We supply robotics sets to secondary schools, which build, program, dismantle and repair them in class.
We need a tracked robot chassis kit with a turning head for a distance sensor.

1. Volume is 2,000 kits a year. Aim for EUR 75 a kit ex works, with at most EUR 15,000 of tooling in all.
2. Pupils from 12 years build it with hand tools and no soldering. Schools do their own repairs: a torn track must cost them under EUR 2 in parts.
3. Once built, without our boards, it goes into a storage tray 230 x 185 x 120 mm inside.
4. Mass is at most 850 g without cells.
5. It carries 0.4 kg of boards on top and a 10 g sensor module on the head.
6. It runs indoors, on anything from smooth floors to carpet. It turns on the spot, climbs a 20 degree ramp, passes over a 15 mm high object between its tracks, and does 0.35 m/s on the level fully loaded.
7. Power comes from six AA cells, 9 V. The two drives together draw at most 12 W at their rated torque.
8. The head turns the sensor from 90 degrees left to 90 degrees right in 0.5 s.
9. We add the controller, motor drivers and sensor. The kit must take an Arduino Uno R3 on top, with its 5.5 x 2.1 mm power socket, and an HC-SR04 module, with 16 mm transducers 26 mm apart. All leads must reach a board on top.
10. It must join our existing sets, which use M4 screws in 4.2 mm holes on an 8 mm grid. Leave at least 16 such holes free at the front for add-ons.
11. The maker should be a general light-engineering firm. We expect machining, sheet work, welding, casting and moulding, in house or through regular suppliers, along with surface finishing, electronics assembly and catalogue parts.

## Design

**What the floor asks of the drives**

The kit is budgeted at 770 g, but its pieces add up to about 820 g. Cells add about 140 g and the payload 410 g, so it runs at 1.37 kg, or 13.4 N.

The ramp asks 13.4 x sin 20° = 4.6 N. Turning on the spot is worse, because the tracks scrub sideways. With 128 mm of track on the floor and 135 mm between track centres, each side must pull friction x 13.4 x 128 / (4 x 135), about 3 N at a friction of 1.

**Two motors that don't fit side by side**

A 25 mm gearmotor with its terminal board and socket is 60 mm long behind its face. Two on one axis, with their 3 mm brackets, need 126 mm between the side beams. That makes the robot about 195 mm wide, and the tray takes 185 mm.

I put the motors at opposite corners instead: the right track is driven at the front, the left at the rear. Each motor then reaches past the middle, the side beams stand 96 mm apart, and the width over the tracks is 165 mm.

**A wheelbase that closes the track**

A one-piece rubber belt is the simple track, but one tear scraps all of it. I use separate moulded links on steel pins, so a repair costs one link.

A link spans 25 mm between pins under tension and takes twelve of the wheel's 93 teeth. Both half wraps together take 93/12 = 7.75 links, and the straight runs take 2 x wheelbase / 25. Beam holes come every 16 mm. Between 112 and 176 mm, only 128 mm lands within a tenth of a link of a whole number: 10.24 + 7.75 = 17.99. So each track has 18 links.

The wheel is 57 mm across, which puts the axles 36 mm above the floor and the lowest motor plug at 20 mm. A 40 mm wheel would drop that plug to 12 mm, under the 15 mm asked.

**A frame from one section**

A folded sheet tub is cheap, but it can't be rebuilt into other things. Four beams of one 24 x 8 mm three-cell aluminium extrusion carry the grid: two side beams of 144 mm and two flat beams of 128 mm. They weigh about 120 g. In steel the same section adds some 230 g and takes the kit to 1.05 kg, over the limit.

One cross beam joins them, sawn from 25 x 10 mm bar. Its thickness lifts the flat beams 0.5 mm clear of the front gearbox; an 8 mm bar would foul. Two spigots on each end enter seats in the side beam. Without them, M4 screws in 4.2 mm holes let a wheel be set 0.2 x 72/16 = 0.9 mm too high or too low.

**Where the tooling money goes**

The links need a mould: 72,000 a year can't be made otherwise at this price. The rest stays cheap to tool. One extrusion die serves the side and flat beams. A second serves the wheels, whose teeth and spokes come with the section instead of being milled 8,000 times a year. Deck and battery tray are two of the same laser-cut 2 mm plate, and the same motor bracket and wheel serve both sides.

**Drive torque and the shaft**

The bought gearmotor gives 0.15 N m rated and 0.5 N m stalled, at 185 rpm unloaded. One turn of the wheel moves 7.75 x 25 = 194 mm of track, an effective radius of 31 mm.

- The ramp takes 2.3 N x 31 mm = 0.07 N m a motor, plus the track's own drag.
- A turn at friction 1.4 takes 0.14 N m for scrub alone. With track drag I estimate up to 0.20 N m, over the rating for the length of the turn but well under stall.

At stall the driven wheel pulls sideways with about 26 N: 16 N of drive and some 5 N of tension in each run. If the gearbox bush carried this alone, it would sit 20 mm from the wheel's middle. A flanged polymer bush in the side beam cuts the lever to 12 mm. Bending at the shaft's flat is then 26 x 12 / 5.1 mm³, about 60 MPa. The hub stops on the bush's flange, which lines the wheel up with the idler.

**Idler and track tension**

The idler is the same wheel on two 4 x 8 x 3 mm flanged ball bearings and a fixed 4 mm axle. When the upper run takes the stall pull, both runs at the idler are tight: 2 x (16 + 5) = 42 N. At 11.6 mm from the beam that bends the axle to 78 MPa.

The axle's hole is a slot. The idler slides 4.5 mm in to close the track and up to 1.5 mm out to tension it. The axle's socket and nut stay within reach with the track on.

**Sensor head under the height limit**

A small geared stepper, at some 15 rpm, needs 2 s for half a turn. A 9 g servo at 600 degrees a second needs 0.3 s. Bringing the head's 4.5 kg mm² or so to 10.5 rad/s in 0.05 s takes about 0.001 N m, against 0.06 N m rated.

Standing on the deck, the servo would bring the bracket's top to 126 mm. Hung by its ears under a plate at the deck's front edge, it gives 109 mm. At 90 degrees the bracket passes 3.5 mm in front of the Uno.

**Deck, cells and leads**

The deck stands on two 14 mm standoffs in one row. With the whole 4 N at its rear edge, 44 mm away, each screw sees 4 x 44 / 2 / 3.5 = 25 N. The gap below takes the loops of the motor and battery leads.

The bought six-cell holder sits behind the deck, open at the top, so cells change without tools. Six fresh cells have some 0.65 ohm inside, so a short in a pupil's wiring could draw 9 / 0.65 = 14 A and heat leads and cells enough to burn. A self-resetting fuse therefore sits in the plus lead, just ahead of the holder. It trips at 3.9 A and holds 1.9 A; a grippy turn takes 1.7 A for the motors and about 0.2 A for boards and head. That leaves nothing in hand, and a warm fuse holds less, so its rating must be worked out again for the warmest case. Behind the fuse the lead splits into two tails with barrel plugs, one for the Uno and one for the motor drivers.

Each motor has a keyed plug at both ends of its lead, and the servo keeps its three-way plug. The servo's ribbon lies on the deck, since a loop under the frame would hang to under 10 mm. With the plug in the Uno, some 60 mm of slack could slip off the deck's front. It would hang 30 mm below the servo's lead mouth, still 29 mm above the floor.

**Assembly and repair**

Bearings and bushes are pressed in, and terminal boards, fuse and battery tails soldered, before packing. The pupil then joins:

1. motors and brackets to the side beams, then hubs and wheels;
2. side beams to the cross beam, and flat beams on top;
3. tray, deck and sensor head;
4. the tracks, link by link, with the idler slid in.

Hex keys of 1.5 to 3 mm, a 7 mm spanner and a cross-head screwdriver do it. Changing a motor means taking off its track, wheel and hub first.

**Check against the brief**

- **Cost and tooling:** not costed. The shared extrusion, wheel, plate and bracket serve them.
- **Building by pupils:** to be tested. The bracket's M4 threads have only four turns and take 1.5 N m at most.
- **Track repair under EUR 2:** not costed; it takes one link and perhaps a pin.
- **Tray:** met, at 203 x 165 x 109 mm in 230 x 185 x 120 mm.
- **Mass:** about 820 g by estimate, too near 850 g to call, to be weighed. Frame 181 g, wheels, hubs and brackets 108, tracks 160, motors 180, plates and head 73, the rest 118. If it comes out over, the cross beam must be lightened.
- **Payload:** the deck's screws carry it with ease, as 25 N is 3 MPa in an M4 thread; the loaded kit is to be tested.
- **Turning:** to be tested. Grippy floors overload the motors briefly, and may drag a run aside; the links' lugs catch it up to 2.6 mm.
- **Ramp:** to be tested; the torque is there, at 0.07 N m and some 0.06 of drag against 0.15 rated.
- **15 mm object:** not shown. Hard parts clear 20 mm. The motor leads turn 4.3 mm below their plugs and clear 20.3 - 4.3 - 0.6 = 15.4 mm, so one that sags will brush the object. On carpet the tracks can sink by more than the 0.4 mm to spare, so there it is to be tested. A clip must hold the leads higher; it isn't in the model yet.
- **Speed:** 0.42 m/s at rated torque by calculation, to be tested.
- **Power:** 2 x 0.65 A x 9 V = 11.7 W by the motors' rating, to be tested.
- **Head:** 0.3 s by the servo's rating, to be tested.
- **Uno and sensor:** both fit. The Uno stands on three plastic spacers of 8 mm, which keep its solder tails off the 4 mm heads of two deck screws; a solder joint crowds its fourth hole. Three more M3 x 5 screws must go loose in the box to hold it; the model lists only the three under the spacers. The sensor's two M1.6 screws are missing from it too and must be added. The Uno's input diode is rated 1 A, so the motors' 1.3 A must not pass through the board. They come by the drivers' own tail, and the driver board must take its 5.5 x 2.1 mm plug.
- **Lead reach:** to be tested.
- **Free holes:** met, at least 20 ahead of the deck where 16 are asked: 12 in the flat beams and 8 in the servo's plate. All are 4.2 mm on the 8 mm grid, so your sets join on with M4 screws.
- **Maker:** open. Extrusion isn't among the processes you expect, so a supplier for both sections has to be found and agreed with you.

Other weak spots remain. Only the beam's 1.3 mm skin grips the shaft bush, which sees about 61 N at stall. No rollers support the track between the wheels. There is no switch; pulling the drivers' plug stops the tracks, and pulling the Uno's stops the head. The fuse may not cut a fault that draws under 3.9 A, and a long stall of all drives can open it; its trip is to be tested before any kit goes to a school. The servo plug fits a bare pin header either way round, so its ground side must be marked. All drives stalled ask 4.5 A, more than alkaline cells hold at 9 V.

design.py (build123d, millimetres) builds the pieces and their assembly, and ends with product, the parts list, where each made piece names the folder of its shop programs. Its other words: bodies: what moves as one, the first standing still; joins: how the copies of a body hold; joints: a tree, each at 0 in the pose drawn; couples: gears, screws, belts and cables; rolls: how it runs on the floor; cables: drawn only; order: each copy with the way it comes from, and how far; show: about six seconds of the product at work; along: threaded on before the wire is fixed; carries: the load of its use; yearly: how many are made in a year; spec: the ratings, loads, sizes and flows of such a product; drives: what moves each axis; tools: tool points with their payload; tolerances: datums, sizes and fits that matter, by piece. Part 1 of 2:

FILE: design.py
"""Tracked robot chassis kit: a beam frame, two pinned rubber tracks, two gearmotors and a servo pan head."""

import math

from build123d import *


# ---- Hole grid and beam section
GRID = 8
GRID_HOLE = 4.2
M4, M3, M2 = 4, 3, 2
BEAM_W, BEAM_T = 3 * GRID, GRID
BEAM_PITCH = 2 * GRID
BEAM_SKIN = 1.3
CELL_W, MID_CELL_W, CELL_R = 5.6, 6, 0.4
BEAM_SLOT = 3.2
SIDE_LEN, FLAT_LEN, CROSS_LEN = 144, 128, 96
CROSS_W, CROSS_T = 25, 10  # stock flat bar, thick enough to carry the flat beams clear of the front gearbox
END_CORE, END_DEPTH, END_THREAD = 3.3, 12, 9  # the tapped holes in its ends
SEAT_D, SEAT_DEPTH, SEAT_SLACK = 6.5, 2, 0.6  # in the side beam: a round seat, and a long one on each side of it
SPIGOT_D, SPIGOT_H = SEAT_D - 0.03, 1.5  # two on each end of the cross beam set a side beam square
SHAFT_HOLE = 5  # one hole of the side beam is reamed H7 for a flanged plain bearing 4 x 5 on the motor shaft
SLOT_SLACK, SLOT_TAKE_UP = 4.5, 1.5  # the idler slides in to close the track, and out to tension it

# ---- Frame layout: the front is -y, the cross beam lies on y = 0
AXLE_Z = 36
FRONT_Y, REAR_Y = -56, 72
SIDE_IN = CROSS_LEN / 2
SIDE_OUT = SIDE_IN + BEAM_T
SIDE_Z = AXLE_Z + GRID
FLAT_X, FLAT_Y = 32, -32
FLAT_Z = SIDE_Z + (CROSS_T + BEAM_T) / 2
FRAME_TOP = FLAT_Z + BEAM_T / 2
BOLT_X = FLAT_X - GRID

# ---- Deck and battery tray: one perforated plate
PLATE_W, PLATE_L, PLATE_T, PLATE_R = 88, 72, 2, 2
BOARD_HOLE = 3.2
UNO_HOLES = [(13.97, 2.54), (15.24, 50.8), (66.04, 7.62), (66.04, 35.56)]  # Arduino Uno R3, from the board's corner; the plate has them in both hands
UNO_X, UNO_Y = -34.2, -27
BOARD_SPACER_AF, BOARD_SPACER_H = 5.5, 8  # lifts the Uno's solder tails over the heads of the deck screws
STANDOFF_H, STANDOFF_AF, STANDOFF_Y = 14, 7, -24
DECK_Y, TRAY_Y = -16, 56
DECK_Z = FRAME_TOP + STANDOFF_H
DECK_TOP = DECK_Z + PLATE_T
TRAY_TOP = FRAME_TOP + PLATE_T
TRAY_SCREW_X, TRAY_SCREW_Y = FLAT_X + GRID, TRAY_Y - PLATE_L / 2 + GRID / 2

# ---- Wheel
WHEEL_D, WHEEL_W = 57, 8
WHEEL_TEETH = 93  # a link that keeps its arch spans twelve of them; a flat link that bends would take 90
GROOVE_R, GROOVE_DEPTH = 0.6, 0.8
RIM_R, WINDOW_R = 25.7, 1.6
WINDOWS = [(0, 4.8, 18.5), (45, 5, 31)]  # direction, radius of the apex, half angle
BEARING_D = 8
WHEEL_BORE = BEARING_D - 0.01  # the middle of N7, a light press on the bearings
LEAD_IN = 0.3

# ---- Idler and drive hub
BEARING_BORE, BEARING_W, FLANGE_D, FLANGE_T = 4, 3, 9.2, 0.6  # MF84ZZ
RING_D, SHIELD_D, SHIELD_SINK = 5.3, 6.9, 0.25
SPACER_D, SPACER_L, SPACER_BORE, SPACER_NOSE = 8, 7, 4.1, 0.8
SLEEVE_PLUS = 0.3  # covers the bearings' width tolerance, 0 to -0.12 each, so the outer flange stays clear of the wheel
SLEEVE_L = WHEEL_W - 2 * (BEARING_W - FLANGE_T) + SLEEVE_PLUS
SLEEVE_D, SLEEVE_NOSE = 7.6, 0.5  # the wheel's bore centres it for the axle
AXLE_D, AXLE_L, AXLE_THREAD = 3.99, 30, 8
AXLE_HEAD_D, AXLE_HEAD_H, AXLE_KEY, AXLE_KEY_DEPTH = 5.5, 3, 2.5, 1.6
WHEEL_IN = SIDE_OUT + SPACER_L + FLANGE_T
WHEEL_OUT = WHEEL_IN + WHEEL_W
TRACK_X = WHEEL_IN + WHEEL_W / 2
HUB_D, HUB_T, HUB_BORE = 22, 7, 4
PLAIN_BORE = 4.07  # as moulded; pressed in, it closes to 4 E10, which still runs free once the nylon has swollen
PLAIN_D, PLAIN_L = SHAFT_HOLE + 0.03, 4  # the bush in the side beam takes the track's pull 12 mm from the wheel's middle
PLAIN_FLANGE, PLAIN_FLANGE_T = 9.5, 0.5  # the hub stops on its flange, in line with the idler
PILOT_D, PILOT_H = BEARING_D - 0.05, 2
GRUB_L, GRUB_ANGLE = 8, 45  # goes in with threadlocker

# ---- Track link: u runs from its fork pin to the next pin, w points to the wheel
LINKS, LINK_TEETH, LINK_W = 18, 12, 30
PIN_D, PIN_CIRCLE_R = 2, 31.7
TOOTH_ANGLE = 360 / WHEEL_TEETH
FITTED_PITCH = 2 * PIN_CIRCLE_R * math.sin(math.radians(LINK_TEETH * TOOTH_ANGLE / 2))
LINK_PITCH = 24.6  # as moulded in 80 Shore A; stretched to the fitted pitch of 25, each run pulls with about 5 N, which the idler's slot trims
FORK_BORE, TONGUE_BORE, BORE_MOUTH = 1.8, 2.2, 0.4  # the fork grips its pin, the tongue turns on it
KNUCKLE_R, HINGE_GAP = 2.6, 0.2  # a hinge folds 20 degrees back and 70 inward, where the lugs meet; a wheel asks 46.5
FORK_GAP, TONGUE_W = 14, 13.7
SEAT_W = math.sqrt(PIN_CIRCLE_R**2 - (FITTED_PITCH / 2) ** 2)  # from the line of the pins to the wheel's centre
WEB_T, CLEAT_H = 2.6, 3.8  # every link keeps its moulded arch, also on the straight runs
FORK_CLEAT = [(-2.2, -2), (3, -CLEAT_H), (5.6, -CLEAT_H), (7.6, -1.6)]
TONGUE_CLEAT = [(17, -1.6), (18.7, -CLEAT_H), (20.9, -CLEAT_H), (LINK_PITCH - KNUCKLE_R - HINGE_GAP, -3.3)]
STUD_D, STUD_H, STUD_PITCH, STUD_U = 2.1, 0.5, 10, (4.3, 19.8)
LINK_HOLE_D, LINK_HOLE_Y = 3.6, 8
LUG_U, LUG_Y, LUG_TOP = 6.2, 7, 8
LUG_BASE, LUG_TIP, LUG_LEAN = (5.6, 5.2), (2, 2.2), 0.5
LUG_SPLAY = 0.7  # the tips catch a run that a turn on the spot drags 2.6 mm aside
RIBS, RIB_R, RIB_H = 8, 0.5, 0.65

# ---- Gearmotor, its bracket and its terminal board
GEARBOX_D, GEARBOX_L, CAN_D, CAN_L = 25, 21, 24.4, 31.5
BUSH_D, BUSH_H, FACE_HOLES = 7, 2.5, 17
SHAFT_D, SHAFT_L, SHAFT_FLAT, SHAFT_FLAT_L = 3.98, 25, 1.5, 14
END_BOSS_D, END_SINK, TAG_X = 6.4, 2, 8.5
FACE_THREAD, SHAFT_IN, STUB_L = 6, 7, 7
DENT_ANGLE, DENT_Z, DENT_L, DENT_W, DENT_DEPTH = 18, 8.7, 9.3, 2.8, 1.1
VENT_ANGLE, VENT_Z, VENT_L, VENT_W, CRIMP_ANGLE = 27, 2, 3, 0.9, -8
MOTOR_L = GEARBOX_L + CAN_L
BRACKET_T, LOBE_R = 3, 12  # the plate leaves its M4 screws four turns of thread: they are tightened to 1.5 N m at most
BRACKET_TOP, BRACKET_R = 24, 4
BRACKET_SHOULDER = 12
BRACKET_BORE, M3_CLEAR, M3_SINK = BUSH_D + 0.1, 3.4, 6.8
BRACKET_TAPS = [(0, BEAM_PITCH), (-BEAM_PITCH, 0), (BEAM_PITCH, 0)]
BRACKET_SPARES = [(s * GRID, BRACKET_TOP - BRACKET_R) for s in (-1, 1)]
BRACKET_SEATS = [(s * (GRID + FACE_HOLES / 2 * math.cos(math.pi / 3)), -FACE_HOLES / 2 * math.sin(math.pi / 3)) for s in (-1, 1)]
MOTOR_X = SIDE_IN - BRACKET_T
BOARD_D, BOARD_T, BOARD_BORE = 24.4, 1.6, 6.8
BOARD_TAB_W, BOARD_TAB_END = 10, 15.5
TAG_HOLE, TAG_PAD, SOCKET_HOLE = 2, 3, 1  # the tags' round pads stay 1 mm inside the rim of the can
XH_PITCH, XH_W, XH_H, XH_L, XH_LEG = 2.5, 7.4, 6.1, 7, 2.2  # JST S2B-XH-A
SOCKET_Y = -5.5
PLUG_W, PLUG_H, PLUG_L, PLUG_IN, PLUG_GRIP = 5.8, 4.1, 7.5, 6.5, 0.04  # JST XHP-2 on the motor leads
KEY_X = 1.8  # the ribs that let the plug in one way only

# ---- Servo and pan head
SERVO_L, SERVO_W, SERVO_H = 22.6, 12.2, 22.6
EAR_Z, EAR_T, EAR_SPAN, EAR_HOLES = 15.4, 2.4, 32.2, 28
TOWER_D, TOWER_H, SMALL_TOWER_D = 11.6, 4, 5.6
COVER_H = 4
OUTPUT_OFFSET = 5.4
SPLINE_D, SPLINE_ROOT, SPLINE_TEETH, SPLINE_H = 4.8, 4.4, 20, 3.2
SERVO_PLATE_W, SERVO_PLATE_L, SERVO_PLATE_R = 34, 40, 1.5
SERVO_PLATE_X, SERVO_PLATE_Y = -GRID / 2, -64
WINDOW_L, WINDOW_W, WINDOW_Y = 23.2, 12.6, -5  # takes a 9 g servo
SERVO_Y = SERVO_PLATE_Y + WINDOW_Y
SERVO_Z = DECK_TOP - EAR_T - EAR_Z
PAN_X, PAN_ANGLE = SERVO_PLATE_X + OUTPUT_OFFSET, -9
TOWER_TOP = SERVO_Z + SERVO_H + TOWER_H
HORN_SPAN, HORN_T, HORN_ROOT_W, HORN_TIP_W = 34, 1.5, 6, 4.4
HORN_HUB_D, HORN_HUB_H, HORN_BOSS_H, HORN_SCREW_X = 6.9, 2.5, 2.3, 14.3
HORN_HOLES = (5.5, 7.5, 9.5, 11.5)
HORN_Z = TOWER_TOP + 0.4 + HORN_HUB_H
SHEET_T, BEND_R = 1.5, 1.5
FOOT_W, FOOT_L, FOOT_R, NECK_W, NECK_R = 40, 10, 1.5, 19.5, 1.2
FOOT_BORE, FOOT_HOLE = HORN_HUB_D + 0.2, 2.4
FACE_Y, FACE_W, FACE_LOW, FACE_TOP, BRIDGE_TOP = 11, 45, 5, 25.5, 22.2
FACE_CORNER_R, FACE_FOOT_R = 7, 1.5
EYE_D, EYE_PITCH, EYE_Z = 16.4, 26, 15.5  # transducers of an HC-SR04 module
MOUTH_W, MOUTH_H, MOUTH_Z = 12.2, 6.7, 7.9  # one thickness clear of the bend
SENSOR_SCREW, SENSOR_HOLE_X, SENSOR_HOLE_Z = 1.6, 20.5, 7  # tapped M1.6 for screws through the corners of the buyer's module

# ---- Battery holder for six IEC R6 (AA) cells, 14.5 x 50.5: bought complete with contacts and leads
HOLDER_W, HOLDER_L, HOLDER_H, HOLDER_WALL, HOLDER_FLOOR, DRAFT = 90.6, 57, 15, 1.5, 1.2, 1
HOLDER_Y = TRAY_Y + 1  # clear of the heads of the tray screws
HOLDER_CHAMFER = 1.8  # along the foot of its sides, which keeps it 0.8 clear of the rear motor bracket
BAYS, BAY_PITCH = 6, 14.55
HOLDER_SCREW_X = 2 * BAY_PITCH
CONTACT_Z = HOLDER_FLOOR + BAY_PITCH / 2
RIDGE_H, SCREW_SEAT = 4.1, 8.2
LEDGE_T, LEDGE_H = 1.2, 5.2  # along each end wall: it backs the wall and seats the springs' base coils
EYELET_D, EYELET_HOLE, EYELET_FLANGE, EYELET_LIP = 3.4, 3.5, 5.6, 0.4
STUD_RIVET_FLANGE, RING_RECESS_D, RING_RECESS = 4.4, 7.6, 0.3
CLIP_W, CLIP_TOP, CLIP_H, CLIP_GAP = 2, 3.4, 3.6, 0.6  # the hook over a spring's tail; its top is over the cells' axis
CLIP_SLOT_H, CLIP_SLOT_Z, TAIL_Z, TAG_L = 5.4, -0.5, 1, 5.5
WIRE_D, SPRING_BASE_R, SPRING_TIP_R, SPRING_L, SPRING_TURNS = 0.5, 4.4, 2.1, 10, 5  # free length; a cell presses it with 3 to 6 N
LEAD_SLOT_W, LEAD_SLOT_H, LEAD_Z, LEAD_ROOM = 7.5, 2, 3.1, 2.2
JUMPER_D, JUMPER_GROOVE, JUMPER_WELL = 0.8, 1.4, 6  # a wire under the rear wall joins the two outer bays
BAY_X = [(i - (BAYS - 1) / 2) * BAY_PITCH for i in range(BAYS)]
LINKED_BAYS = {-1: (0, 2), 1: (1, 3)}  # by wall: the bays whose spring runs on to the next bay's eyelet
TAG_BAY, END_SPRING_BAY = {-1: 5, 1: 0}, {-1: 4, 1: 5}  # by wall: the riveted contacts; those in front take the leads
LEAD_X = (BAY_X[TAG_BAY[-1]] + BAY_X[END_SPRING_BAY[-1]]) / 2
WALL_Y = HOLDER_L / 2 - HOLDER_WALL - (HOLDER_H - CONTACT_Z) * math.tan(math.radians(DRAFT))

# ---- Fasteners and leads
NUT_AF, NUT_H, NUT_FLANGE, NUT_FLANGE_T = 7, 4, 9, 0.7
WASHER_T = 0.5
LEAD_D, BATTERY_LEAD_D, RIBBON_D = 1.2, 1.3, 1.15
BARREL_D, BARREL_BORE, BARREL_L = 5.5, 2.1, 9.5  # the DC plug that the power socket of an Arduino Uno takes
GRIP_D, GRIP_T, GRIP_L, RELIEF_L = 9, 8, 17, 6
SERVO_LEAD_Z = 4.3
PLUG_Z = SIDE_Z + CROSS_T / 2  # the motor and battery plugs lie on the cross beam until the buyer's boards take them
FRONT_PLUG_X, REAR_PLUG_X, BATTERY_PLUG_Y = 4, 12, -14
BATTERY_PLUG_X = {1: -14.5, -1: -4.5}  # by tail: the Uno's and the motor drivers'
SERVO_PLUG_X, SERVO_PLUG_Y = -11, -26  # on the deck, which keeps the ribbon from hanging under the frame
FUSE_W, FUSE_L, FUSE_T = 8, 30, 2.4  # the sleeve over the fuse and the joints of the battery leads
FUSE_X, FUSE_Y = FLAT_X + 1, -3  # on the left flat beam, clear of the frame bolts

BOTTOM = (Align.CENTER, Align.CENTER, Align.MIN)
TOP = (Align.CENTER, Align.CENTER, Align.MAX)


# ======== Frame


def beam_columns(length):
    """Where the rows of three holes stand along a beam."""
    return [-length / 2 + GRID + i * BEAM_PITCH for i in range(length // BEAM_PITCH)]


def beam_section():
    """Three cells: the middle one opens upward, the outer two downward."""
    with BuildSketch() as section:
        RectangleRounded(BEAM_W, BEAM_T, CELL_R)
        RectangleRounded(MID_CELL_W, BEAM_T - 2 * BEAM_SKIN, CELL_R, mode=Mode.SUBTRACT)
        with Locations((-GRID, 0), (GRID, 0)):
            RectangleRounded(CELL_W, BEAM_T - 2 * BEAM_SKIN, CELL_R, mode=Mode.SUBTRACT)
        with Locations((0, BEAM_T / 2), (-GRID, -BEAM_T / 2), (GRID, -BEAM_T / 2)):
            Rectangle(BEAM_SLOT, BEAM_T / 2, mode=Mode.SUBTRACT)
        fillet(section.vertices().filter_by(lambda v: any(abs(abs(v.X - x) - BEAM_SLOT / 2) < 0.01 for x in (-GRID, 0, GRID))), CELL_R)
    return section.sketch


def beam_holes(length):
    return [(x, y) for x in beam_columns(length) for y in (-GRID, 0, GRID)]


CROSS_TAPS = [(side * BOLT_X, y) for side in (-1, 1) for y in (-GRID, GRID)]
CROSS_HOLES = [(x, y) for x, y in beam_holes(CROSS_LEN) if abs(x) < BOLT_X]
SHAFT_PLACE = (beam_columns(SIDE_LEN)[-1], -GRID)
SLOT_PLACE = (beam_columns(SIDE_LEN)[0] + (SLOT_SLACK - SLOT_TAKE_UP) / 2, -GRID)


def make_side_beam():
    section = Plane.YZ * beam_section()
    with BuildPart() as beam:
        extrude(section, amount=SIDE_LEN / 2, both=True)
        with Locations(*beam_holes(SIDE_LEN)):
            Hole(GRID_HOLE / 2)
        with Locations(SHAFT_PLACE):
            Hole(SHAFT_HOLE / 2)
        with BuildSketch():
            with Locations(SLOT_PLACE):
                SlotCenterToCenter(SLOT_SLACK + SLOT_TAKE_UP, GRID_HOLE)
        extrude(amount=BEAM_T, both=True, mode=Mode.SUBTRACT)
        # Seats of the cross beam's spigots: the right beam uses one long seat, the left beam the other
        with BuildSketch(Plane.XY.offset(-BEAM_T / 2)):
            Circle(SEAT_D / 2)
            with Locations((-BEAM_PITCH, 0), (BEAM_PITCH, 0)):
                SlotCenterToCenter(SEAT_SLACK, SEAT_D)
        extrude(amount=SEAT_DEPTH, mode=Mode.SUBTRACT)
    return beam.part


def make_flat_beam():
    section = Plane.YZ * beam_section()
    with BuildPart() as beam:
        extrude(section, amount=FLAT_LEN / 2, both=True)
        with Locations(*beam_holes(FLAT_LEN)):
            Hole(GRID_HOLE / 2)
    return beam.part


def make_cross_beam():
    ends = [Plane((end * CROSS_LEN / 2, y, 0), z_dir=(end, 0, 0)).location for end in (-1, 1) for y in (-GRID, GRID)]
    with BuildPart() as beam:
        Box(CROSS_LEN, CROSS_W, CROSS_T)
        with Locations(*ends):
            Cylinder(SPIGOT_D / 2, SPIGOT_H, align=BOTTOM)
        chamfer(round_edges(beam, SPIGOT_D).filter_by(lambda e: abs(e.center().X) > CROSS_LEN / 2 + LEAD_IN), LEAD_IN)
        with Locations(*[end * Pos(0, 0, SPIGOT_H) for end in ends]):
            Hole(END_CORE / 2, depth=END_DEPTH)
            Hole(M4 / 2, depth=END_THREAD)
        with Locations(*CROSS_TAPS):
            Hole(M4 / 2)
        with Locations(*CROSS_HOLES):
            Hole(GRID_HOLE / 2)
    return beam.part


def bracket_outline():
    """Three lobes side by side, the middle one for the motor, and a head that reaches up the side beam."""
    half = GRID + LOBE_R
    with BuildSketch() as outline:
        Polygon((-half, 0), (half, 0), (half, BRACKET_SHOULDER), (LOBE_R, BRACKET_SHOULDER + BRACKET_R), (LOBE_R, BRACKET_TOP),
                (-LOBE_R, BRACKET_TOP), (-LOBE_R, BRACKET_SHOULDER + BRACKET_R), (-half, BRACKET_SHOULDER), align=None)
        fillet(outline.vertices().filter_by(lambda v: v.Y > 0), BRACKET_R - 0.5)
        with GridLocations(GRID, 0, 3, 1):
            Circle(LOBE_R)
        fillet(outline.vertices().filter_by(lambda v: abs(abs(v.X) - GRID / 2) < 0.1 and v.Y < 0), BRACKET_T / 2)
    return outline.sketch


def make_motor_bracket():
    outline = bracket_outline()
    with BuildPart() as bracket:
        extrude(outline, amount=BRACKET_T)
        Hole(BRACKET_BORE / 2)
        with Locations(*BRACKET_TAPS):
            Hole(M4 / 2)
        with Locations(*BRACKET_SPARES):
            Hole(GRID_HOLE / 2)
        with Locations(*BRACKET_SEATS):
            Hole(M3_CLEAR / 2)
        with Locations((-FACE_HOLES / 2, 0, BRACKET_T), (FACE_HOLES / 2, 0, BRACKET_T)):
            CounterSinkHole(M3_CLEAR / 2, M3_SINK / 2, counter_sink_angle=90)
    return bracket.part


def plate_holes():
    """The grid, less the holes that would crowd a board hole or a holder hole; then the board holes."""
    small = [(s * (UNO_X + x), UNO_Y + y) for x, y in UNO_HOLES for s in (-1, 1)]
    holder = [(s * HOLDER_SCREW_X, 0) for s in (-1, 1)]
    blank = [(-4 * GRID, 2 * GRID), (-2 * GRID, GRID)]
    grid = [(x, y) for y in range(-PLATE_L // 2 + GRID // 2, PLATE_L // 2, GRID) for x in range(-PLATE_W // 2 + GRID // 2, PLATE_W // 2, GRID)]
    return [p for p in grid if p not in blank and all(math.dist(p, q) > 6 for q in small + holder)] + holder, small


def make_perforated_plate():
    large, small = plate_holes()
    with BuildPart() as plate:
        with BuildSketch():
            RectangleRounded(PLATE_W, PLATE_L, PLATE_R)
            with Locations(*large):
                Circle(GRID_HOLE / 2, mode=Mode.SUBTRACT)
            with Locations(*small):
                Circle(BOARD_HOLE / 2, mode=Mode.SUBTRACT)
        extrude(amount=PLATE_T)
    return plate.part


def make_standoff(d, af, height):
    with BuildPart() as standoff:
        with BuildSketch():
            RegularPolygon(af / 2, 6, major_radius=False)
            Circle(d / 2, mode=Mode.SUBTRACT)
        extrude(amount=height)
    return standoff.part


# ======== Wheels and tracks


def wheel_section(bore):
    """A toothed rim and eight spokes; the narrow windows end in seats for M4 screws on a 16 mm circle."""
    windows = []
    for direction, apex, half in WINDOWS:
        spread = WHEEL_D / 2 * math.tan(math.radians(half))
        with BuildSketch() as window:
            Polygon((apex, 0), (apex + WHEEL_D / 2, -spread), (apex + WHEEL_D / 2, spread), align=None)
            Circle(RIM_R, mode=Mode.INTERSECT)
            fillet(window.vertices().filter_by(lambda v: direction or v.X > GRID), WINDOW_R)
            if not direction:
                Rectangle(2 * GRID, WHEEL_D, mode=Mode.SUBTRACT)
                with Locations((GRID, 0)):
                    Circle(GRID_HOLE / 2)
        windows += [window.sketch.rotate(Axis.Z, direction + 90 * i) for i in range(4)]
    with BuildSketch() as section:
        Circle(WHEEL_D / 2)
        with PolarLocations(WHEEL_D / 2, WHEEL_TEETH):
            SlotOverall(2 * GROOVE_DEPTH, 2 * GROOVE_R, mode=Mode.SUBTRACT)
        add(windows, mode=Mode.SUBTRACT)
        Circle(bore / 2, mode=Mode.SUBTRACT)
    return section.sketch


def round_edges(part, diameter):
    return part.edges().filter_by(GeomType.CIRCLE).filter_by(lambda e: abs(e.radius - diameter / 2) < 0.001 and e.is_closed)


def make_wheel():
    section = wheel_section(WHEEL_BORE)
    with BuildPart() as wheel:
        extrude(section, amount=WHEEL_W)
        chamfer(round_edges(wheel, WHEEL_BORE), LEAD_IN)
    return wheel.part


def make_drive_hub():
    with BuildPart() as hub:
        Cylinder(HUB_D / 2, HUB_T, align=BOTTOM)
        Cylinder(PILOT_D / 2, HUB_T + PILOT_H, align=BOTTOM)
        Hole(HUB_BORE / 2)
        chamfer(round_edges(hub, HUB_D) + round_edges(hub, HUB_BORE) + round_edges(hub, PILOT_D).sort_by(Axis.Z)[-1:], LEAD_IN)
        with Locations((-GRID, 0), (GRID, 0)):
            Hole(M4 / 2)
        with Locations((0, -GRID), (0, GRID)):
            Hole(GRID_HOLE / 2)
        with Locations(Pos(0, 0, HUB_T / 2) * Rot(0, 0, GRUB_ANGLE) * Rot(0, 90, 0)):
            Cylinder(M3 / 2, HUB_D, align=BOTTOM, mode=Mode.SUBTRACT)
    return hub.part


def make_shaft_bush():
    """The flange stands on z = 0."""
    with BuildPart() as bush:
        Cylinder(PLAIN_FLANGE / 2, PLAIN_FLANGE_T, align=BOTTOM)
        Cylinder(PLAIN_D / 2, PLAIN_L - PLAIN_FLANGE_T, align=TOP)
        Hole(PLAIN_BORE / 2)
        chamfer(bush.faces().sort_by(Axis.Z)[0].edges(), 0.2)
    return bush.part


def make_idler_axle():
    with BuildPart() as axle:
        Cylinder(AXLE_HEAD_D / 2, AXLE_HEAD_H, align=BOTTOM)
        Cylinder(AXLE_D / 2, AXLE_L, align=TOP)
        chamfer(round_edges(axle, AXLE_HEAD_D).sort_by(Axis.Z)[-1], LEAD_IN)
        chamfer(round_edges(axle, AXLE_D).sort_by(Axis.Z)[0], 2 * LEAD_IN)
        with BuildSketch(Plane.XY.offset(AXLE_HEAD_H)):
            RegularPolygon(AXLE_KEY / 2, 6, major_radius=False)
        extrude(amount=-AXLE_KEY_DEPTH, mode=Mode.SUBTRACT)
        with Locations((0, 0, AXLE_HEAD_H - AXLE_KEY_DEPTH)):
            Cone(0, AXLE_KEY / 2, 0.3 * AXLE_KEY, align=TOP, mode=Mode.SUBTRACT)
    return axle.part


def make_idler_spacer():
    """Its nose bears on the inner ring alone."""
    with BuildPart() as spacer:
        Cylinder(SPACER_D / 2, SPACER_L - SPACER_NOSE, align=BOTTOM)
        Cylinder(AXLE_HEAD_D / 2, SPACER_L, align=BOTTOM)
        chamfer(round_edges(spacer, SPACER_D).sort_by(Axis.Z)[-1], LEAD_IN)
        Hole(SPACER_BORE / 2)
    return spacer.part


def make_bearing_sleeve():
    """Its noses stand between the inner rings, so that the nut doesn't load the balls."""
    with BuildPart() as sleeve:
        Cylinder(AXLE_HEAD_D / 2, SLEEVE_L, align=BOTTOM)
        with Locations((0, 0, SLEEVE_L / 2)):
            Cylinder(SLEEVE_D / 2, SLEEVE_L - 2 * SLEEVE_NOSE)
        Hole(SPACER_BORE / 2)
    return sleeve.part


def make_bearing_outer():
    """The flange stands on z = 0."""
    with BuildPart() as ring:
        Cylinder(FLANGE_D / 2, FLANGE_T, align=BOTTOM)
        Cylinder(BEARING_D / 2, BEARING_W - FLANGE_T, align=TOP)
        with Locations((0, 0, FLANGE_T), (0, 0, FLANGE_T - BEARING_W)):
            Cylinder(SHIELD_D / 2, 2 * SHIELD_SINK, mode=Mode.SUBTRACT)
        Hole(RING_D / 2 + 0.04)
    return ring.part


def make_bearing_inner():
    with BuildPart() as ring:
        with Locations((0, 0, FLANGE_T)):
            Cylinder(RING_D / 2, BEARING_W, align=TOP)
        Hole(BEARING_BORE / 2)
    return ring.part


def make_track_link():
    """x is u, z is w; the fork's pin lies on the y axis."""
    middle, seat_r = FITTED_PITCH / 2, WHEEL_D / 2
    stud_r = (STUD_D**2 / 4 + STUD_H**2) / (2 * STUD_H)
    end = TONGUE_CLEAT[-1][0]
    seat = lambda u: SEAT_W - math.sqrt(seat_r**2 - (u - middle) ** 2)
    with BuildPart() as link:
        with BuildSketch(Plane.XZ):
            with BuildLine():
                Polyline((-KNUCKLE_R, 0), *FORK_CLEAT)
                ThreePointArc(FORK_CLEAT[-1], (middle, seat(middle) - WEB_T), TONGUE_CLEAT[0])
                Polyline(*TONGUE_CLEAT, (end, seat(end)))
                ThreePointArc((end, seat(end)), (middle, seat(middle)), (LINK_PITCH - end, seat(end)))
                Line((LINK_PITCH - end, seat(end)), (0, KNUCKLE_R))
                RadiusArc((0, KNUCKLE_R), (-KNUCKLE_R, 0), -KNUCKLE_R)
            make_face()
        extrude(amount=LINK_W / 2, both=True)
        Box(2 * (KNUCKLE_R + HINGE_GAP), FORK_GAP, 3 * CLEAT_H, mode=Mode.SUBTRACT)
        with BuildSketch(Plane.XZ):
            with BuildLine():
                Polyline((LINK_PITCH, KNUCKLE_R), (end, seat(end)), TONGUE_CLEAT[-1], (LINK_PITCH, -KNUCKLE_R))
                ThreePointArc((LINK_PITCH, -KNUCKLE_R), (LINK_PITCH + KNUCKLE_R, 0), (LINK_PITCH, KNUCKLE_R))
            make_face()
        extrude(amount=TONGUE_W / 2, both=True)
        # Guide lugs, two on each side of the wheel
        for along in (-1, 1):
            for across in (-1, 1):
                with BuildSketch(Plane.XY.offset(seat(middle))):
                    with Locations((middle + along * LUG_U, across * LUG_Y)):
                        Rectangle(*LUG_BASE)
                with BuildSketch(Plane.XY.offset(LUG_TOP)):
                    with Locations((middle + along * (LUG_U - LUG_LEAN), across * (LUG_Y + LUG_SPLAY))):
                        Rectangle(*LUG_TIP)
                loft()
        # Ribs that mesh with the wheel's teeth, in step from link to link
        with BuildSketch(Plane.XZ):
            with Locations((middle, SEAT_W)):
                with PolarLocations(seat_r, RIBS, -90 - (RIBS - 1) * TOOTH_ANGLE / 2, RIBS * TOOTH_ANGLE):
                    SlotOverall(2 * RIB_H, 2 * RIB_R)
        extrude(amount=WHEEL_W / 2, both=True)
        # Domed studs on the cleats
        with Locations(*[(u, y, stud_r - STUD_H - CLEAT_H) for u in STUD_U for y in (-STUD_PITCH, 0, STUD_PITCH)]):
            Sphere(stud_r, arc_size2=-20, align=None)
        with Locations((middle, -LINK_HOLE_Y), (middle, LINK_HOLE_Y)):
            Hole(LINK_HOLE_D / 2)
        # Hinge bores, with mouths that lead the pin in
        for u, width, bore in ((0, LINK_W, FORK_BORE), (LINK_PITCH, TONGUE_W, TONGUE_BORE)):
            with Locations(*[Pos(u, across * width / 2) * Rot(-90 * across, 0, 0) for across in (-1, 1)]):
                CounterSinkHole(bore / 2, bore / 2 + BORE_MOUTH, depth=width / 2 + 1, counter_sink_angle=90)
    return link.part


def make_track_pin():
    with BuildPart() as pin:
        Cylinder(PIN_D / 2, LINK_W, align=BOTTOM)
        chamfer(round_edges(pin, PIN_D), 0.2)
    return pin.part


def on_loop(s):
    """(y, z) at the distance s along the pins' path: from under the front axle rearward, up and forward again."""
    run, turn = REAR_Y - FRONT_Y, math.pi * PIN_CIRCLE_R
    half, s = divmod(s % (2 * (run + turn)), run + turn)
    angle = max(s - run, 0) / PIN_CIRCLE_R
    y, z = min(s, run) - run / 2 + PIN_CIRCLE_R * math.sin(angle), -PIN_CIRCLE_R * math.cos(angle)
    way = -1 if half else 1
    return (FRONT_Y + REAR_Y) / 2 + way * y, AXLE_Z + way * z


def track_pins(start):
    """The pins of one closed track, one chord apart, the first at the distance start along the path."""
    marks = [start]
    for _ in range(LINKS):
        s = marks[-1] + FITTED_PITCH
        for _ in range(6):
            s += FITTED_PITCH - math.dist(on_loop(marks[-1]), on_loop(s))
        marks.append(s)
    stretch = (2 * (REAR_Y - FRONT_Y + math.pi * PIN_CIRCLE_R) - (marks[-1] - start)) / LINKS
    return [on_loop(s + i * stretch) for i, s in enumerate(marks[:-1])]


# ======== Gearmotor


def make_gearmotor():
    """25 mm spur gearbox on a 370-size brushed motor; the face is z = 0."""
    with BuildPart() as motor:
        Cylinder(GEARBOX_D / 2, GEARBOX_L, align=TOP)
        with Locations((0, 0, -GEARBOX_L)):
            Cylinder(CAN_D / 2, CAN_L, align=TOP)
        chamfer(round_edges(motor, GEARBOX_D), 0.25)
        Cylinder(BUSH_D / 2, BUSH_H, align=BOTTOM)
        with Locations((0, 0, BUSH_H)):
            Hole(SHAFT_D / 2 + 0.03, depth=BUSH_H + SHAFT_IN + 0.5)
        with Locations((-FACE_HOLES / 2, 0), (FACE_HOLES / 2, 0)):
            Hole(M3 / 2, depth=FACE_THREAD)
        # Seam at the gearbox, stamped magnet stops, vents and the crimps of the end bell
        with Locations((0, 0, -GEARBOX_L)):
            Torus(CAN_D / 2, 0.2, mode=Mode.SUBTRACT)
        for half in (0, 180):
            for way in (-1, 1):
                with BuildSketch(Plane.XZ.rotated((0, 0, half + way * DENT_ANGLE))):
                    with Locations((CAN_D / 2, -GEARBOX_L - DENT_Z)):
                        Polygon((DENT_DEPTH, 0), (-DENT_DEPTH, 0), (DENT_DEPTH, -2 * DENT_L), align=None)
                extrude(amount=DENT_W / 2, both=True, mode=Mode.SUBTRACT)
                with Locations(Rot(0, 0, half + way * VENT_ANGLE) * Pos(CAN_D / 2, 0, -GEARBOX_L - VENT_Z)):
                    Box(2, VENT_L, VENT_W, mode=Mode.SUBTRACT)
        for angle in (CRIMP_ANGLE, 180 - CRIMP_ANGLE):
            with Locations(Rot(0, 0, angle) * Pos(CAN_D / 2, 0, -MOTOR_L)):
                Box(1.2, 3, 6, mode=Mode.SUBTRACT)
        # End bell with its bearing boss, shaft stub and two tags
        with Locations((0, 0, -MOTOR_L)):
            Cylinder(CAN_D / 2 - 1.2, END_SINK, align=BOTTOM, mode=Mode.SUBTRACT)
        with Locations((0, 0, END_SINK - MOTOR_L)):
            Cylinder(END_BOSS_D / 2, END_SINK + BOARD_T, align=TOP)
            Cylinder(1, END_SINK + STUB_L, align=TOP)
            with Locations((-TAG_X, 0), (TAG_X, 0)):
                Box(0.5, 1.8, END_SINK + BOARD_T + 1.5, align=TOP)
    return motor.part


def make_motor_shaft():
    with BuildPart() as shaft:
        with Locations((0, 0, SHAFT_L)):
            Cylinder(SHAFT_D / 2, SHAFT_L + SHAFT_IN, align=TOP)
        chamfer(round_edges(shaft, SHAFT_D), LEAD_IN)
        with Locations((SHAFT_FLAT, 0, SHAFT_L)):
            Box(SHAFT_D, SHAFT_D, SHAFT_FLAT_L, align=(Align.MIN, Align.CENTER, Align.MAX), mode=Mode.SUBTRACT)
    return shaft.part


def board_outline():
    with BuildSketch() as outline:
        Circle(BOARD_D / 2)
        Rectangle(BOARD_TAB_W, BOARD_TAB_END, align=(Align.CENTER, Align.MAX))
        fillet(outline.vertices().filter_by(lambda v: v.Y < -1), 1)
        Circle(BOARD_BORE / 2, mode=Mode.SUBTRACT)
    return outline.sketch


def make_motor_board():
    outline = board_outline()
    with BuildPart() as board:
        extrude(outline, amount=BOARD_T)
        with Locations((-TAG_X, 0), (TAG_X, 0)):
            Hole(TAG_HOLE / 2)
        with Locations((-XH_PITCH / 2, SOCKET_Y), (XH_PITCH / 2, SOCKET_Y)):
            Hole(SOCKET_HOLE / 2)
    return board.part


def make_motor_socket():
    """Right-angle header on z = 0: its legs stand on the x axis, its mouth opens to -y."""
    with BuildPart() as socket:
        with Locations((0, -XH_LEG, 0)):
            Box(XH_W, XH_L, XH_H, align=(Align.CENTER, Align.MAX, Align.MIN))
        with Locations((0, -XH_LEG - XH_L, XH_H / 2)):
            Box(PLUG_W - PLUG_GRIP, PLUG_IN, PLUG_H, align=(Align.CENTER, Align.MIN, Align.CENTER), mode=Mode.SUBTRACT)
        with Locations(*[(s * KEY_X, -XH_LEG - XH_L, XH_H) for s in (-1, 1)]):
            Box(1, PLUG_IN - 1, XH_H / 2, align=(Align.CENTER, Align.MIN, Align.MAX), mode=Mode.SUBTRACT)
        with Locations(*[(s * XH_PITCH / 2, 0.32, XH_H / 2 + 0.32) for s in (-1, 1)]):
            Box(0.64, XH_LEG + 1, 0.64, align=(Align.CENTER, Align.MAX, Align.MAX))
            Box(0.64, 0.64, XH_H / 2 + 3.3, align=(Align.CENTER, Align.MAX, Align.MAX))
    return socket.part


def plug(width, height, length, ways, pitch):
    """A crimp housing lying on z = 0; its wires enter the face y = 0, its nose points to +y."""
    with BuildPart() as housing:
        Box(width, length, height, align=(Align.CENTER, Align.MIN, Align.MIN))
        with Locations(*[((i - (ways - 1) / 2) * pitch, y, height / 2) for i in range(ways) for y in (0, length)]):
            Box(1.5, 2, 1.5, mode=Mode.SUBTRACT)
    return housing.part


def make_motor_plug():
    with BuildPart() as housing:
        add(plug(PLUG_W, PLUG_H, PLUG_L, 2, XH_PITCH))
        with Locations(*[(s * KEY_X, PLUG_L - PLUG_IN, PLUG_H) for s in (-1, 1)]):
            Box(0.8, PLUG_IN - 1.2, 0.6, align=(Align.CENTER, Align.MIN, Align.MIN))
    return housing.part


def make_servo_plug():
    with BuildPart() as housing:
        add(plug(7.8, 2.6, 14, 3, 2.54))
        chamfer(housing.edges().filter_by(Axis.Y).group_by(Axis.Z)[-1], 0.4)
    return housing.part


def make_battery_plug():
    """A moulded DC plug that lies on a flat of its grip; its lead enters at y = 0, its barrel points to +y."""
    with BuildPart() as moulding:
        with BuildSketch(Plane.XY.offset(GRIP_T / 2)):
            Polygon((0, 0), (BARREL_D / 2 - 0.5, 0), (BARREL_D / 2, RELIEF_L), (GRIP_D / 2, RELIEF_L + 1), (GRIP_D / 2, RELIEF_L + GRIP_L),
                    (BARREL_D / 2, RELIEF_L + GRIP_L), (BARREL_D / 2, RELIEF_L + GRIP_L + BARREL_L), (BARREL_BORE / 2, RELIEF_L + GRIP_L + BARREL_L),
                    (BARREL_BORE / 2, RELIEF_L + GRIP_L), (0, RELIEF_L + GRIP_L), align=None)
        revolve(axis=Axis((0, 0, GRIP_T / 2), (0, 1, 0)))
        Box(2 * GRIP_D, 4 * (RELIEF_L + GRIP_L), GRIP_T, align=BOTTOM, mode=Mode.INTERSECT)
    return moulding.part


def make_fuse():
    """A strap fuse and the joints of the battery leads, in one sleeve that lies on z = 0; the leads enter and leave along y."""
    with BuildPart() as sleeve:
        Box(FUSE_W, FUSE_L, FUSE_T, align=BOTTOM)
        fillet(sleeve.edges().filter_by(Axis.Y), FUSE_T / 3)
    return sleeve.part


# ======== Pan head

SERVO_PLATE_HOLES = [(i * GRID - 1.5 * GRID, j * GRID) for j in (-2, 1, 2) for i in range(4)]
SERVO_TAPS = [(s * EAR_HOLES / 2, WINDOW_Y) for s in (-1, 1)]


def servo_plate_outline():
    with BuildSketch() as outline:
        RectangleRounded(SERVO_PLATE_W, SERVO_PLATE_L, SERVO_PLATE_R)
        with Locations((0, WINDOW_Y)):
            RectangleRounded(WINDOW_L, WINDOW_W, 0.6, mode=Mode.SUBTRACT)
        with Locations(*SERVO_PLATE_HOLES):
            Circle(GRID_HOLE / 2, mode=Mode.SUBTRACT)
    return outline.sketch


def make_servo_plate():
    outline = servo_plate_outline()
    with BuildPart() as plate:
        extrude(outline, amount=PLATE_T)
        with Locations(*SERVO_TAPS):
            Hole(M2 / 2)
    return plate.part


def make_servo():
    """9 g servo, standing on z = 0."""
    with BuildPart() as servo:
        with BuildSketch():
            RectangleRounded(SERVO_L, SERVO_W, 0.8)
        extrude(amount=SERVO_H)
        with BuildSketch(Plane.XY.offset(EAR_Z)):
            RectangleRounded(EAR_SPAN, SERVO_W, 0.8)
            with Locations((-EAR_HOLES / 2, 0), (EAR_HOLES / 2, 0)):
                Circle(1.1, mode=Mode.SUBTRACT)
            with Locations((-EAR_SPAN / 2, 0), (EAR_SPAN / 2, 0)):
                Rectangle(EAR_SPAN - EAR_HOLES, 1.1, mode=Mode.SUBTRACT)
        extrude(amount=EAR_T)
        with BuildSketch(Plane.XY.offset(SERVO_H)):
            with Locations((OUTPUT_OFFSET, 0)):
                Circle(TOWER_D / 2)
            with Locations((OUTPUT_OFFSET - TOWER_D / 2, 0)):
                Circle(SMALL_TOWER_D / 2)
        extrude(amount=TOWER_H)
        with Locations((OUTPUT_OFFSET, 0, SERVO_H + TOWER_H)):
            Hole(SPLINE_D / 2 + 0.05, depth=6)
        # Seam of the bottom cover, and the mouth of the lead
        with BuildSketch(Plane.XY.offset(COVER_H)):
            Rectangle(EAR_SPAN, EAR_SPAN)
            RectangleRounded(SERVO_L - 0.4, SERVO_W - 0.4, 0.6, mode=Mode.SUBTRACT)
        extrude(amount=0.3, mode=Mode.SUBTRACT)
        with Locations((SERVO_L / 2, 0, SERVO_LEAD_Z)):
            Box(2, 3.8, 1.4, mode=Mode.SUBTRACT)
    return servo.part


def spline():
    with BuildSketch() as teeth:
        Polygon(*[Vector((SPLINE_ROOT if i % 2 else SPLINE_D) / 2, 0).rotate(Axis.Z, i * 180 / SPLINE_TEETH) for i in range(2 * SPLINE_TEETH)], align=None)
    return teeth.sketch


def make_servo_output():
    """z = 0 is the top of the gear tower."""
    teeth = spline()
    with BuildPart() as output:
        Cylinder(SPLINE_D / 2, 5.9, align=TOP)
        extrude(teeth, amount=SPLINE_H)
        with Locations((0, 0, SPLINE_H)):
            Hole(M2 / 2, depth=6)
    return output.part


HORN_SEAT = TOWER_TOP + SPLINE_H - HORN_Z
HORN_FLOOR = HORN_SEAT + 0.9


def make_servo_horn():
    """z = 0 is the underside of the arms."""
    teeth = Plane.XY.offset(HORN_SEAT) * spline()
    tip = (HORN_SPAN - HORN_TIP_W) / 2
    with BuildPart() as horn:
        with BuildSketch():
            Polygon((-tip, -HORN_TIP_W / 2), (0, -HORN_ROOT_W / 2), (tip, -HORN_TIP_W / 2), (tip, HORN_TIP_W / 2), (0, HORN_ROOT_W / 2), (-tip, HORN_TIP_W / 2), align=None)
            with Locations((-tip, 0), (tip, 0)):
                Circle(HORN_TIP_W / 2)
            with Locations(*[(s * x, 0) for s in (-1, 1) for x in HORN_HOLES]):
                Circle(0.5, mode=Mode.SUBTRACT)
            with Locations((-HORN_SCREW_X, 0), (HORN_SCREW_X, 0)):
                Circle(0.8, mode=Mode.SUBTRACT)
        extrude(amount=HORN_T)
        Cylinder(HORN_HUB_D / 2, HORN_HUB_H, align=TOP)
        Cylinder(HORN_HUB_D / 2 + 0.4, HORN_BOSS_H, align=BOTTOM)
        extrude(teeth, amount=SPLINE_H, dir=(0, 0, -1), mode=Mode.SUBTRACT)
        with Locations((0, 0, HORN_BOSS_H)):
            CounterBoreHole(1.1, 2.3, HORN_BOSS_H - HORN_FLOOR)
    return horn.part


BEND_OUT = BEND_R + SHEET_T
FOOT_END = FACE_Y - BEND_OUT  # from the pan axis to where the bend starts


def sensor_foot():
    """The foot and its neck, up to the bend."""
    with BuildSketch() as foot:
        RectangleRounded(FOOT_W, FOOT_L, FOOT_R)
        Rectangle(NECK_W, FOOT_END, align=(Align.CENTER, Align.MAX))
        fillet(foot.vertices().filter_by(lambda v: abs(abs(v.X) - NECK_W / 2) < 0.01 and abs(v.Y + FOOT_L / 2) < 0.01), NECK_R)
        Circle(FOOT_BORE / 2, mode=Mode.SUBTRACT)
        with Locations((-HORN_SCREW_X, 0), (HORN_SCREW_X, 0)):
            Circle(FOOT_HOLE / 2, mode=Mode.SUBTRACT)
    return foot.sketch


def sensor_face():
    """The upright from the bend on; its y is the height over the foot's underside."""
    brow = FACE_TOP - EYE_Z
    with BuildSketch() as face:
        with BuildLine():
            inner = EYE_PITCH / 2 - math.sqrt(brow**2 - (BRIDGE_TOP - EYE_Z) ** 2)
            Polyline((0, BEND_OUT), (NECK_W / 2, BEND_OUT), (NECK_W / 2, FACE_LOW), (FACE_W / 2, FACE_LOW), (FACE_W / 2, FACE_TOP - FACE_CORNER_R))
            RadiusArc((FACE_W / 2, FACE_TOP - FACE_CORNER_R), (FACE_W / 2 - FACE_CORNER_R, FACE_TOP), -FACE_CORNER_R)
            Line((FACE_W / 2 - FACE_CORNER_R, FACE_TOP), (EYE_PITCH / 2, FACE_TOP))
            RadiusArc((EYE_PITCH / 2, FACE_TOP), (inner, BRIDGE_TOP), -brow)
            Line((inner, BRIDGE_TOP), (0, BRIDGE_TOP))
            mirror(about=Plane.YZ)
        make_face()
        fillet(face.vertices().filter_by(lambda v: abs(v.Y - FACE_LOW) < 0.01 and abs(v.X) > NECK_W), FACE_FOOT_R)
        fillet(face.vertices().filter_by(lambda v: abs(v.Y - FACE_LOW) < 0.01 and abs(abs(v.X) - NECK_W / 2) < 0.01), NECK_R)
        with Locations((-EYE_PITCH / 2, EYE_Z), (EYE_PITCH / 2, EYE_Z)):
            Circle(EYE_D / 2, mode=Mode.SUBTRACT)
        with Locations((0, MOUTH_Z)):
            SlotOverall(MOUTH_W, MOUTH_H, mode=Mode.SUBTRACT)
    return face.sketch


def make_sensor_bracket():
    foot, face = sensor_foot(), Plane.XZ.offset(FACE_Y) * sensor_face()
    with BuildPart() as bracket:
        extrude(foot, amount=SHEET_T, dir=(0, 0, 1))
        extrude(face, amount=SHEET_T, dir=(0, 1, 0))
        with BuildSketch(Plane.YZ):
            with Locations((-FOOT_END, BEND_OUT)):
                Circle(BEND_OUT)
                Circle(BEND_R, mode=Mode.SUBTRACT)
                Rectangle(BEND_OUT, BEND_OUT, align=(Align.MAX, Align.MAX), mode=Mode.INTERSECT)
        extrude(amount=NECK_W / 2, both=True)
        with Locations(*[Pos(x, -FACE_Y, SENSOR_HOLE_Z) * Rot(90, 0, 0) for x in (-SENSOR_HOLE_X, SENSOR_HOLE_X)]):
            Hole(SENSOR_SCREW / 2, depth=SHEET_T)
    return bracket.part


# ======== Battery holder


def eyelet_bays(wall):
    return [i + 1 for i in LINKED_BAYS[wall]]

def rivet_bays(wall):
    return [TAG_BAY[wall], END_SPRING_BAY[wall]]


def make_battery_holder():
    """An open box with six cradles; its front wall is -1, its rear wall 1."""
    lean = math.tan(math.radians(DRAFT))
    with BuildPart() as holder:
        with BuildSketch(Plane.XY.offset(HOLDER_H)):
            RectangleRounded(HOLDER_W, HOLDER_L, 1)
        extrude(amount=-HOLDER_H, taper=DRAFT)
        with BuildSketch(Plane.XY.offset(HOLDER_H)):
            RectangleRounded(HOLDER_W - 2 * HOLDER_WALL, HOLDER_L - 2 * HOLDER_WALL, 0.5)
        extrude(amount=RIDGE_H - HOLDER_H, taper=DRAFT, mode=Mode.SUBTRACT)
        with BuildSketch(Plane.XZ):
            with Locations(*[(x, CONTACT_Z) for x in BAY_X]):
                Circle(BAY_PITCH / 2)
            Rectangle(HOLDER_W, 2 * LEDGE_H, mode=Mode.INTERSECT)
        extrude(amount=WALL_Y - LEDGE_T, both=True, mode=Mode.SUBTRACT)
        with Locations(*[Pos(side * (HOLDER_W / 2 - HOLDER_H * lean), 0) * Rot(0, 45, 0) for side in (-1, 1)]):
            Box(HOLDER_CHAMFER * math.sqrt(2), 2 * HOLDER_L, HOLDER_CHAMFER * math.sqrt(2), mode=Mode.SUBTRACT)
        with Locations(*[(side * HOLDER_SCREW_X, TRAY_Y - HOLDER_Y, RIDGE_H) for side in (-1, 1)]):
            CounterBoreHole(GRID_HOLE / 2, SCREW_SEAT / 2, RIDGE_H - HOLDER_FLOOR)
        for wall in (-1, 1):
            inside, inward = Plane.XZ.offset(-wall * WALL_Y), (0, -wall, 0)
            clips = [BAY_X[i] + BAY_PITCH / 2 for i in LINKED_BAYS[wall]]
            # The ledge, and a hook over each spring's tail
            with BuildSketch(inside.offset(-wall * HOLDER_WALL / 2)):
                with Locations((0, (RIDGE_H + LEDGE_H - 1) / 2)):
                    Rectangle(HOLDER_W - 2 * HOLDER_WALL, LEDGE_H - RIDGE_H + 1)
                with Locations(*[(x, CONTACT_Z + CLIP_TOP) for x in clips]):
                    Rectangle(CLIP_W, CLIP_H, align=(Align.CENTER, Align.MAX))
            extrude(amount=HOLDER_WALL / 2 + LEDGE_T, dir=inward)
            with BuildSketch(inside):
                with Locations(*[(BAY_X[i], CONTACT_Z) for i in (*LINKED_BAYS[wall], END_SPRING_BAY[wall])]):
                    Circle(SPRING_BASE_R + WIRE_D / 2 + 0.1)
            extrude(amount=2 * LEDGE_T, dir=inward, mode=Mode.SUBTRACT)
            # Through the wall: the holes of the rivets, and the window behind each hook
            with BuildSketch(inside.offset(wall * CLIP_GAP)):
                with Locations(*[(BAY_X[i], CONTACT_Z) for i in eyelet_bays(wall) + rivet_bays(wall)]):
                    Circle(EYELET_HOLE / 2)
                with Locations(*[(x, CONTACT_Z + CLIP_SLOT_Z) for x in clips]):
                    Rectangle(CLIP_W, CLIP_SLOT_H)
            extrude(amount=-2 * HOLDER_WALL, dir=inward, mode=Mode.SUBTRACT)
            with BuildSketch(inside.offset(wall * (RING_RECESS - HOLDER_WALL))):
                for bays, flange in ((eyelet_bays(wall), EYELET_FLANGE), (rivet_bays(wall), STUD_RIVET_FLANGE)):
                    with Locations(*[(BAY_X[i], CONTACT_Z) for i in bays]):
                        Circle(RING_RECESS_D / 2)
                        Circle(flange / 2 + RING_RECESS, mode=Mode.SUBTRACT)
            extrude(amount=-HOLDER_WALL, dir=inward, mode=Mode.SUBTRACT)
        # The way of the leads out through the front wall
        with Locations((LEAD_X + 1, -WALL_Y, HOLDER_FLOOR + 0.5)):
            Box(BAY_PITCH + 2, LEAD_ROOM, LEDGE_H, align=(Align.CENTER, Align.MIN, Align.MIN), mode=Mode.SUBTRACT)
        with BuildSketch(Plane.XZ.offset(WALL_Y - LEDGE_T)):
            with Locations((LEAD_X, LEAD_Z)):
                SlotOverall(LEAD_SLOT_W, LEAD_SLOT_H)
        extrude(amount=3 * HOLDER_WALL, mode=Mode.SUBTRACT)
        # The way of the jumper: down a well, along a groove in the underside, and up again
        with Locations((0, WALL_Y)):
            Box((BAYS - 1) * BAY_PITCH, JUMPER_GROOVE, JUMPER_GROOVE, align=(Align.CENTER, Align.MAX, Align.MIN), mode=Mode.SUBTRACT)
        with Locations(*[(side * (BAY_X[-1] - JUMPER_WELL / 4), WALL_Y) for side in (-1, 1)]):
            Box(JUMPER_WELL, JUMPER_GROOVE, CONTACT_Z - EYELET_HOLE / 2 - 1, align=(Align.CENTER, Align.MAX, Align.MIN), mode=Mode.SUBTRACT)
    return holder.part


EYE_R = (EYELET_D + WIRE_D) / 2 + 0.05


def contact_spring(eye_x):
    """A conical spring on z = 0, with an eye for its rivet at eye_x: in its own middle, or at the end of a tail that dips under its hook."""
    dip = Vector(eye_x / 2, TAIL_Z, WIRE_D / 2)
    rise_to_dip, reach = math.degrees(math.atan2(dip.Y, dip.X)), math.hypot(dip.X, dip.Y)
    start = rise_to_dip + math.degrees(math.acos(SPRING_BASE_R / reach)) if eye_x else 90
    eye_end = 180 - rise_to_dip - math.degrees(math.acos(EYE_R / reach)) if eye_x else start - 180
    quarters = []
    for i in range((SPRING_TURNS + 1) * 4 + 1):
        rise = min(max((i / 4 - 0.5) / SPRING_TURNS, 0), 1)
        radius = SPRING_BASE_R + (SPRING_TIP_R - SPRING_BASE_R) * rise
        quarters.append(Vector(radius, 0, WIRE_D / 2 + rise * (SPRING_L - WIRE_D)).rotate(Axis.Z, start + 90 * i))
    with BuildPart() as spring:
        with BuildLine() as path:
            wrap = 270 if eye_x else 240
            eye = CenterArc((eye_x, 0, WIRE_D / 2), EYE_R, eye_end - wrap, wrap)
            if eye_x:
                FilletPolyline(eye @ 1, dip, quarters[0], radius=2 * WIRE_D)
                heading = quarters[0] - dip
            else:
                heading = TangentArc(eye @ 1, quarters[0], tangent=eye % 1) % 1
            for here, there in zip(quarters, quarters[1:]):
                heading = TangentArc(here, there, tangent=heading) % 1
        with BuildSketch(Plane(eye @ 0, z_dir=eye % 0)):
            Circle(WIRE_D / 2)
        sweep(path=path.wire())
    return spring.part


def make_link_spring():
    return contact_spring(BAY_PITCH)


def make_front_spring():
    rear = contact_spring(BAY_PITCH)
    with BuildPart() as spring:
        add(rear)
        mirror(about=Plane.XZ, mode=Mode.REPLACE)
    return spring.part


def make_end_spring():
    return contact_spring(0)


def make_solder_tag():
    """A plus terminal; a lead or the jumper is soldered to its tail."""
    with BuildPart() as tag:
        with BuildSketch():
            Circle(EYELET_FLANGE / 2 + 0.2)
            Rectangle(2.4, TAG_L, align=(Align.CENTER, Align.MAX))
            Circle(EYELET_HOLE / 2, mode=Mode.SUBTRACT)
        extrude(amount=WIRE_D)
    return tag.part


def eyelet(flange, bore):
    """As set: z = 0 is the wall's inner face, and the contact lies under the inner flange."""
    with BuildPart() as rivet:
        with Locations((0, 0, -HOLDER_WALL)):
            Cylinder(flange / 2, EYELET_LIP, align=TOP)
            Cylinder(EYELET_D / 2, HOLDER_WALL + WIRE_D, align=BOTTOM)
        with Locations((0, 0, WIRE_D)):
            Cylinder(EYELET_FLANGE / 2, EYELET_LIP, align=BOTTOM)
        Hole(bore / 2)
        ends = rivet.faces().sort_by(Axis.Z)
        fillet(ends[0].edges() + ends[-1].edges(), EYELET_LIP * 0.7)
    return rivet.part


def make_eyelet():
    return eyelet(EYELET_FLANGE, 2.8)


def make_terminal_rivet():
    return eyelet(STUD_RIVET_FLANGE, 1.8)


# ======== Standard fasteners


def screw(d, length, head_d, head_h, key, top_d=None):
    """A screw whose head stands on z = 0, with a hexagon socket or, without a key size, a cross recess."""
    with BuildPart() as part:
        Cylinder(d / 2, length, align=TOP)
        Cylinder(head_d / 2, head_h, align=BOTTOM)
        chamfer(round_edges(part, d).sort_by(Axis.Z)[0], 0.12 * d)
        fillet(round_edges(part, head_d).sort_by(Axis.Z)[-1], (head_d - top_d) / 2 if top_d else 0.1 * d)
        with BuildSketch(Plane.XY.offset(head_h)):
            if key:
                RegularPolygon(key / 2, 6, major_radius=False)
            else:
                Rectangle(d, d / 4)
                Rectangle(d / 4, d)
        extrude(amount=-0.55 * head_h, mode=Mode.SUBTRACT)
    return part.part


def make_cap_screw(length):
    return screw(M4, length, 7, 4, 3)


def make_holder_screw():
    """Its button head lies in the gap under two cells."""
    with BuildPart() as part:
        with Locations((0, 0, -2)):
            Sphere(4.5)
        Cylinder(3.8, 2.2, align=BOTTOM, mode=Mode.INTERSECT)
        Cylinder(M4 / 2, 10, align=TOP)
        with BuildSketch(Plane.XY.offset(2.2)):
            RegularPolygon(1.25, 6, major_radius=False)
        extrude(amount=-1.3, mode=Mode.SUBTRACT)
    return part.part


def make_pan_screw(length):
    return screw(M2, length, 4, 1.6, None, 2.4)


def make_motor_screw():
    with BuildPart() as part:
        Cylinder(M3 / 2, 8, align=TOP)
        Cone(M3 / 2, 3.36, 1.86, align=TOP)
        with BuildSketch():
            RegularPolygon(1, 6, major_radius=False)
        extrude(amount=-1.3, mode=Mode.SUBTRACT)
    return part.part


def make_grub_screw():
    with BuildPart() as part:
        Cylinder(M3 / 2, GRUB_L, align=TOP)
        chamfer(round_edges(part, M3).sort_by(Axis.Z)[0], 0.35)
        with BuildSketch():
            RegularPolygon(0.75, 6, major_radius=False)
        extrude(amount=-2, mode=Mode.SUBTRACT)
    return part.part


def make_horn_screw():
    with BuildPart() as part:
        add(screw(2.2, 4.7, 4.2, 1.8, None, 2.6))
        with Locations((0, 0, -4.7)):
            Cone(0.2, 0.8, 1.8, align=TOP)
    return part.part


def make_flange_nut():
    with BuildPart() as nut:
        with BuildSketch():
            RegularPolygon(NUT_AF / 2, 6, major_radius=False)
        extrude(amount=NUT_H)
        Cone(NUT_AF / 2 + NUT_H * math.sqrt(3), NUT_AF / 2 - 0.1, NUT_H, align=BOTTOM, mode=Mode.INTERSECT)
        Cylinder(NUT_FLANGE / 2, NUT_FLANGE_T, align=BOTTOM)
        Hole(M4 / 2)
    return nut.part


def make_lock_nut():
    """M4 with a nylon insert."""
    with BuildPart() as nut:
        with BuildSketch():
            RegularPolygon(NUT_AF / 2, 6, major_radius=False)
        extrude(amount=3.2)
        Cylinder(3.3, 5, align=BOTTOM)
        fillet(round_edges(nut, 6.6).sort_by(Axis.Z)[-1], 0.5)
        Hole(M4 / 2)
    return nut.part


def make_washer():
    with BuildPart() as washer:
        Cylinder(4.5, WASHER_T, align=BOTTOM)
        Hole(2.15)
    return washer.part


# ======== Places

SIDES = (-1, 1)  # the robot's right and left
DRIVE_Y = {-1: FRONT_Y, 1: REAR_Y}
IDLER_Y = {-1: REAR_Y, 1: FRONT_Y}
TRACK_PINS = {-1: track_pins(12.5), 1: track_pins(-1)}
DOWN = Rot(180, 0, 0)


def in_mesh(side, y, turn):
    """The angle nearest to turn at which the grooves of the wheel at y take the ribs of its track."""
    pin_y, pin_z = max(TRACK_PINS[side], key=lambda pin: pin[0] * y)
    return turn + (math.degrees(math.atan2(pin_z - AXLE_Z, side * (pin_y - y))) - turn) % TOOTH_ANGLE - TOOTH_ANGLE / 2


DRIVE_TURN = {side: in_mesh(side, DRIVE_Y[side], turn) for side, turn in ((-1, 10), (1, -10))}
IDLER_TURN = {side: in_mesh(side, IDLER_Y[side], turn) for side, turn in ((-1, 0), (1, -17))}


def outward(side, x, y, z=AXLE_Z):
    """A place on one side of the robot: its z points away from the middle, its y up."""
    return Plane((side * x, y, z), x_dir=(0, side, 0), z_dir=(side, 0, 0)).location


def on_drive(side, x):
    return outward(side, x, DRIVE_Y[side]) * Rot(0, 0, DRIVE_TURN[side])
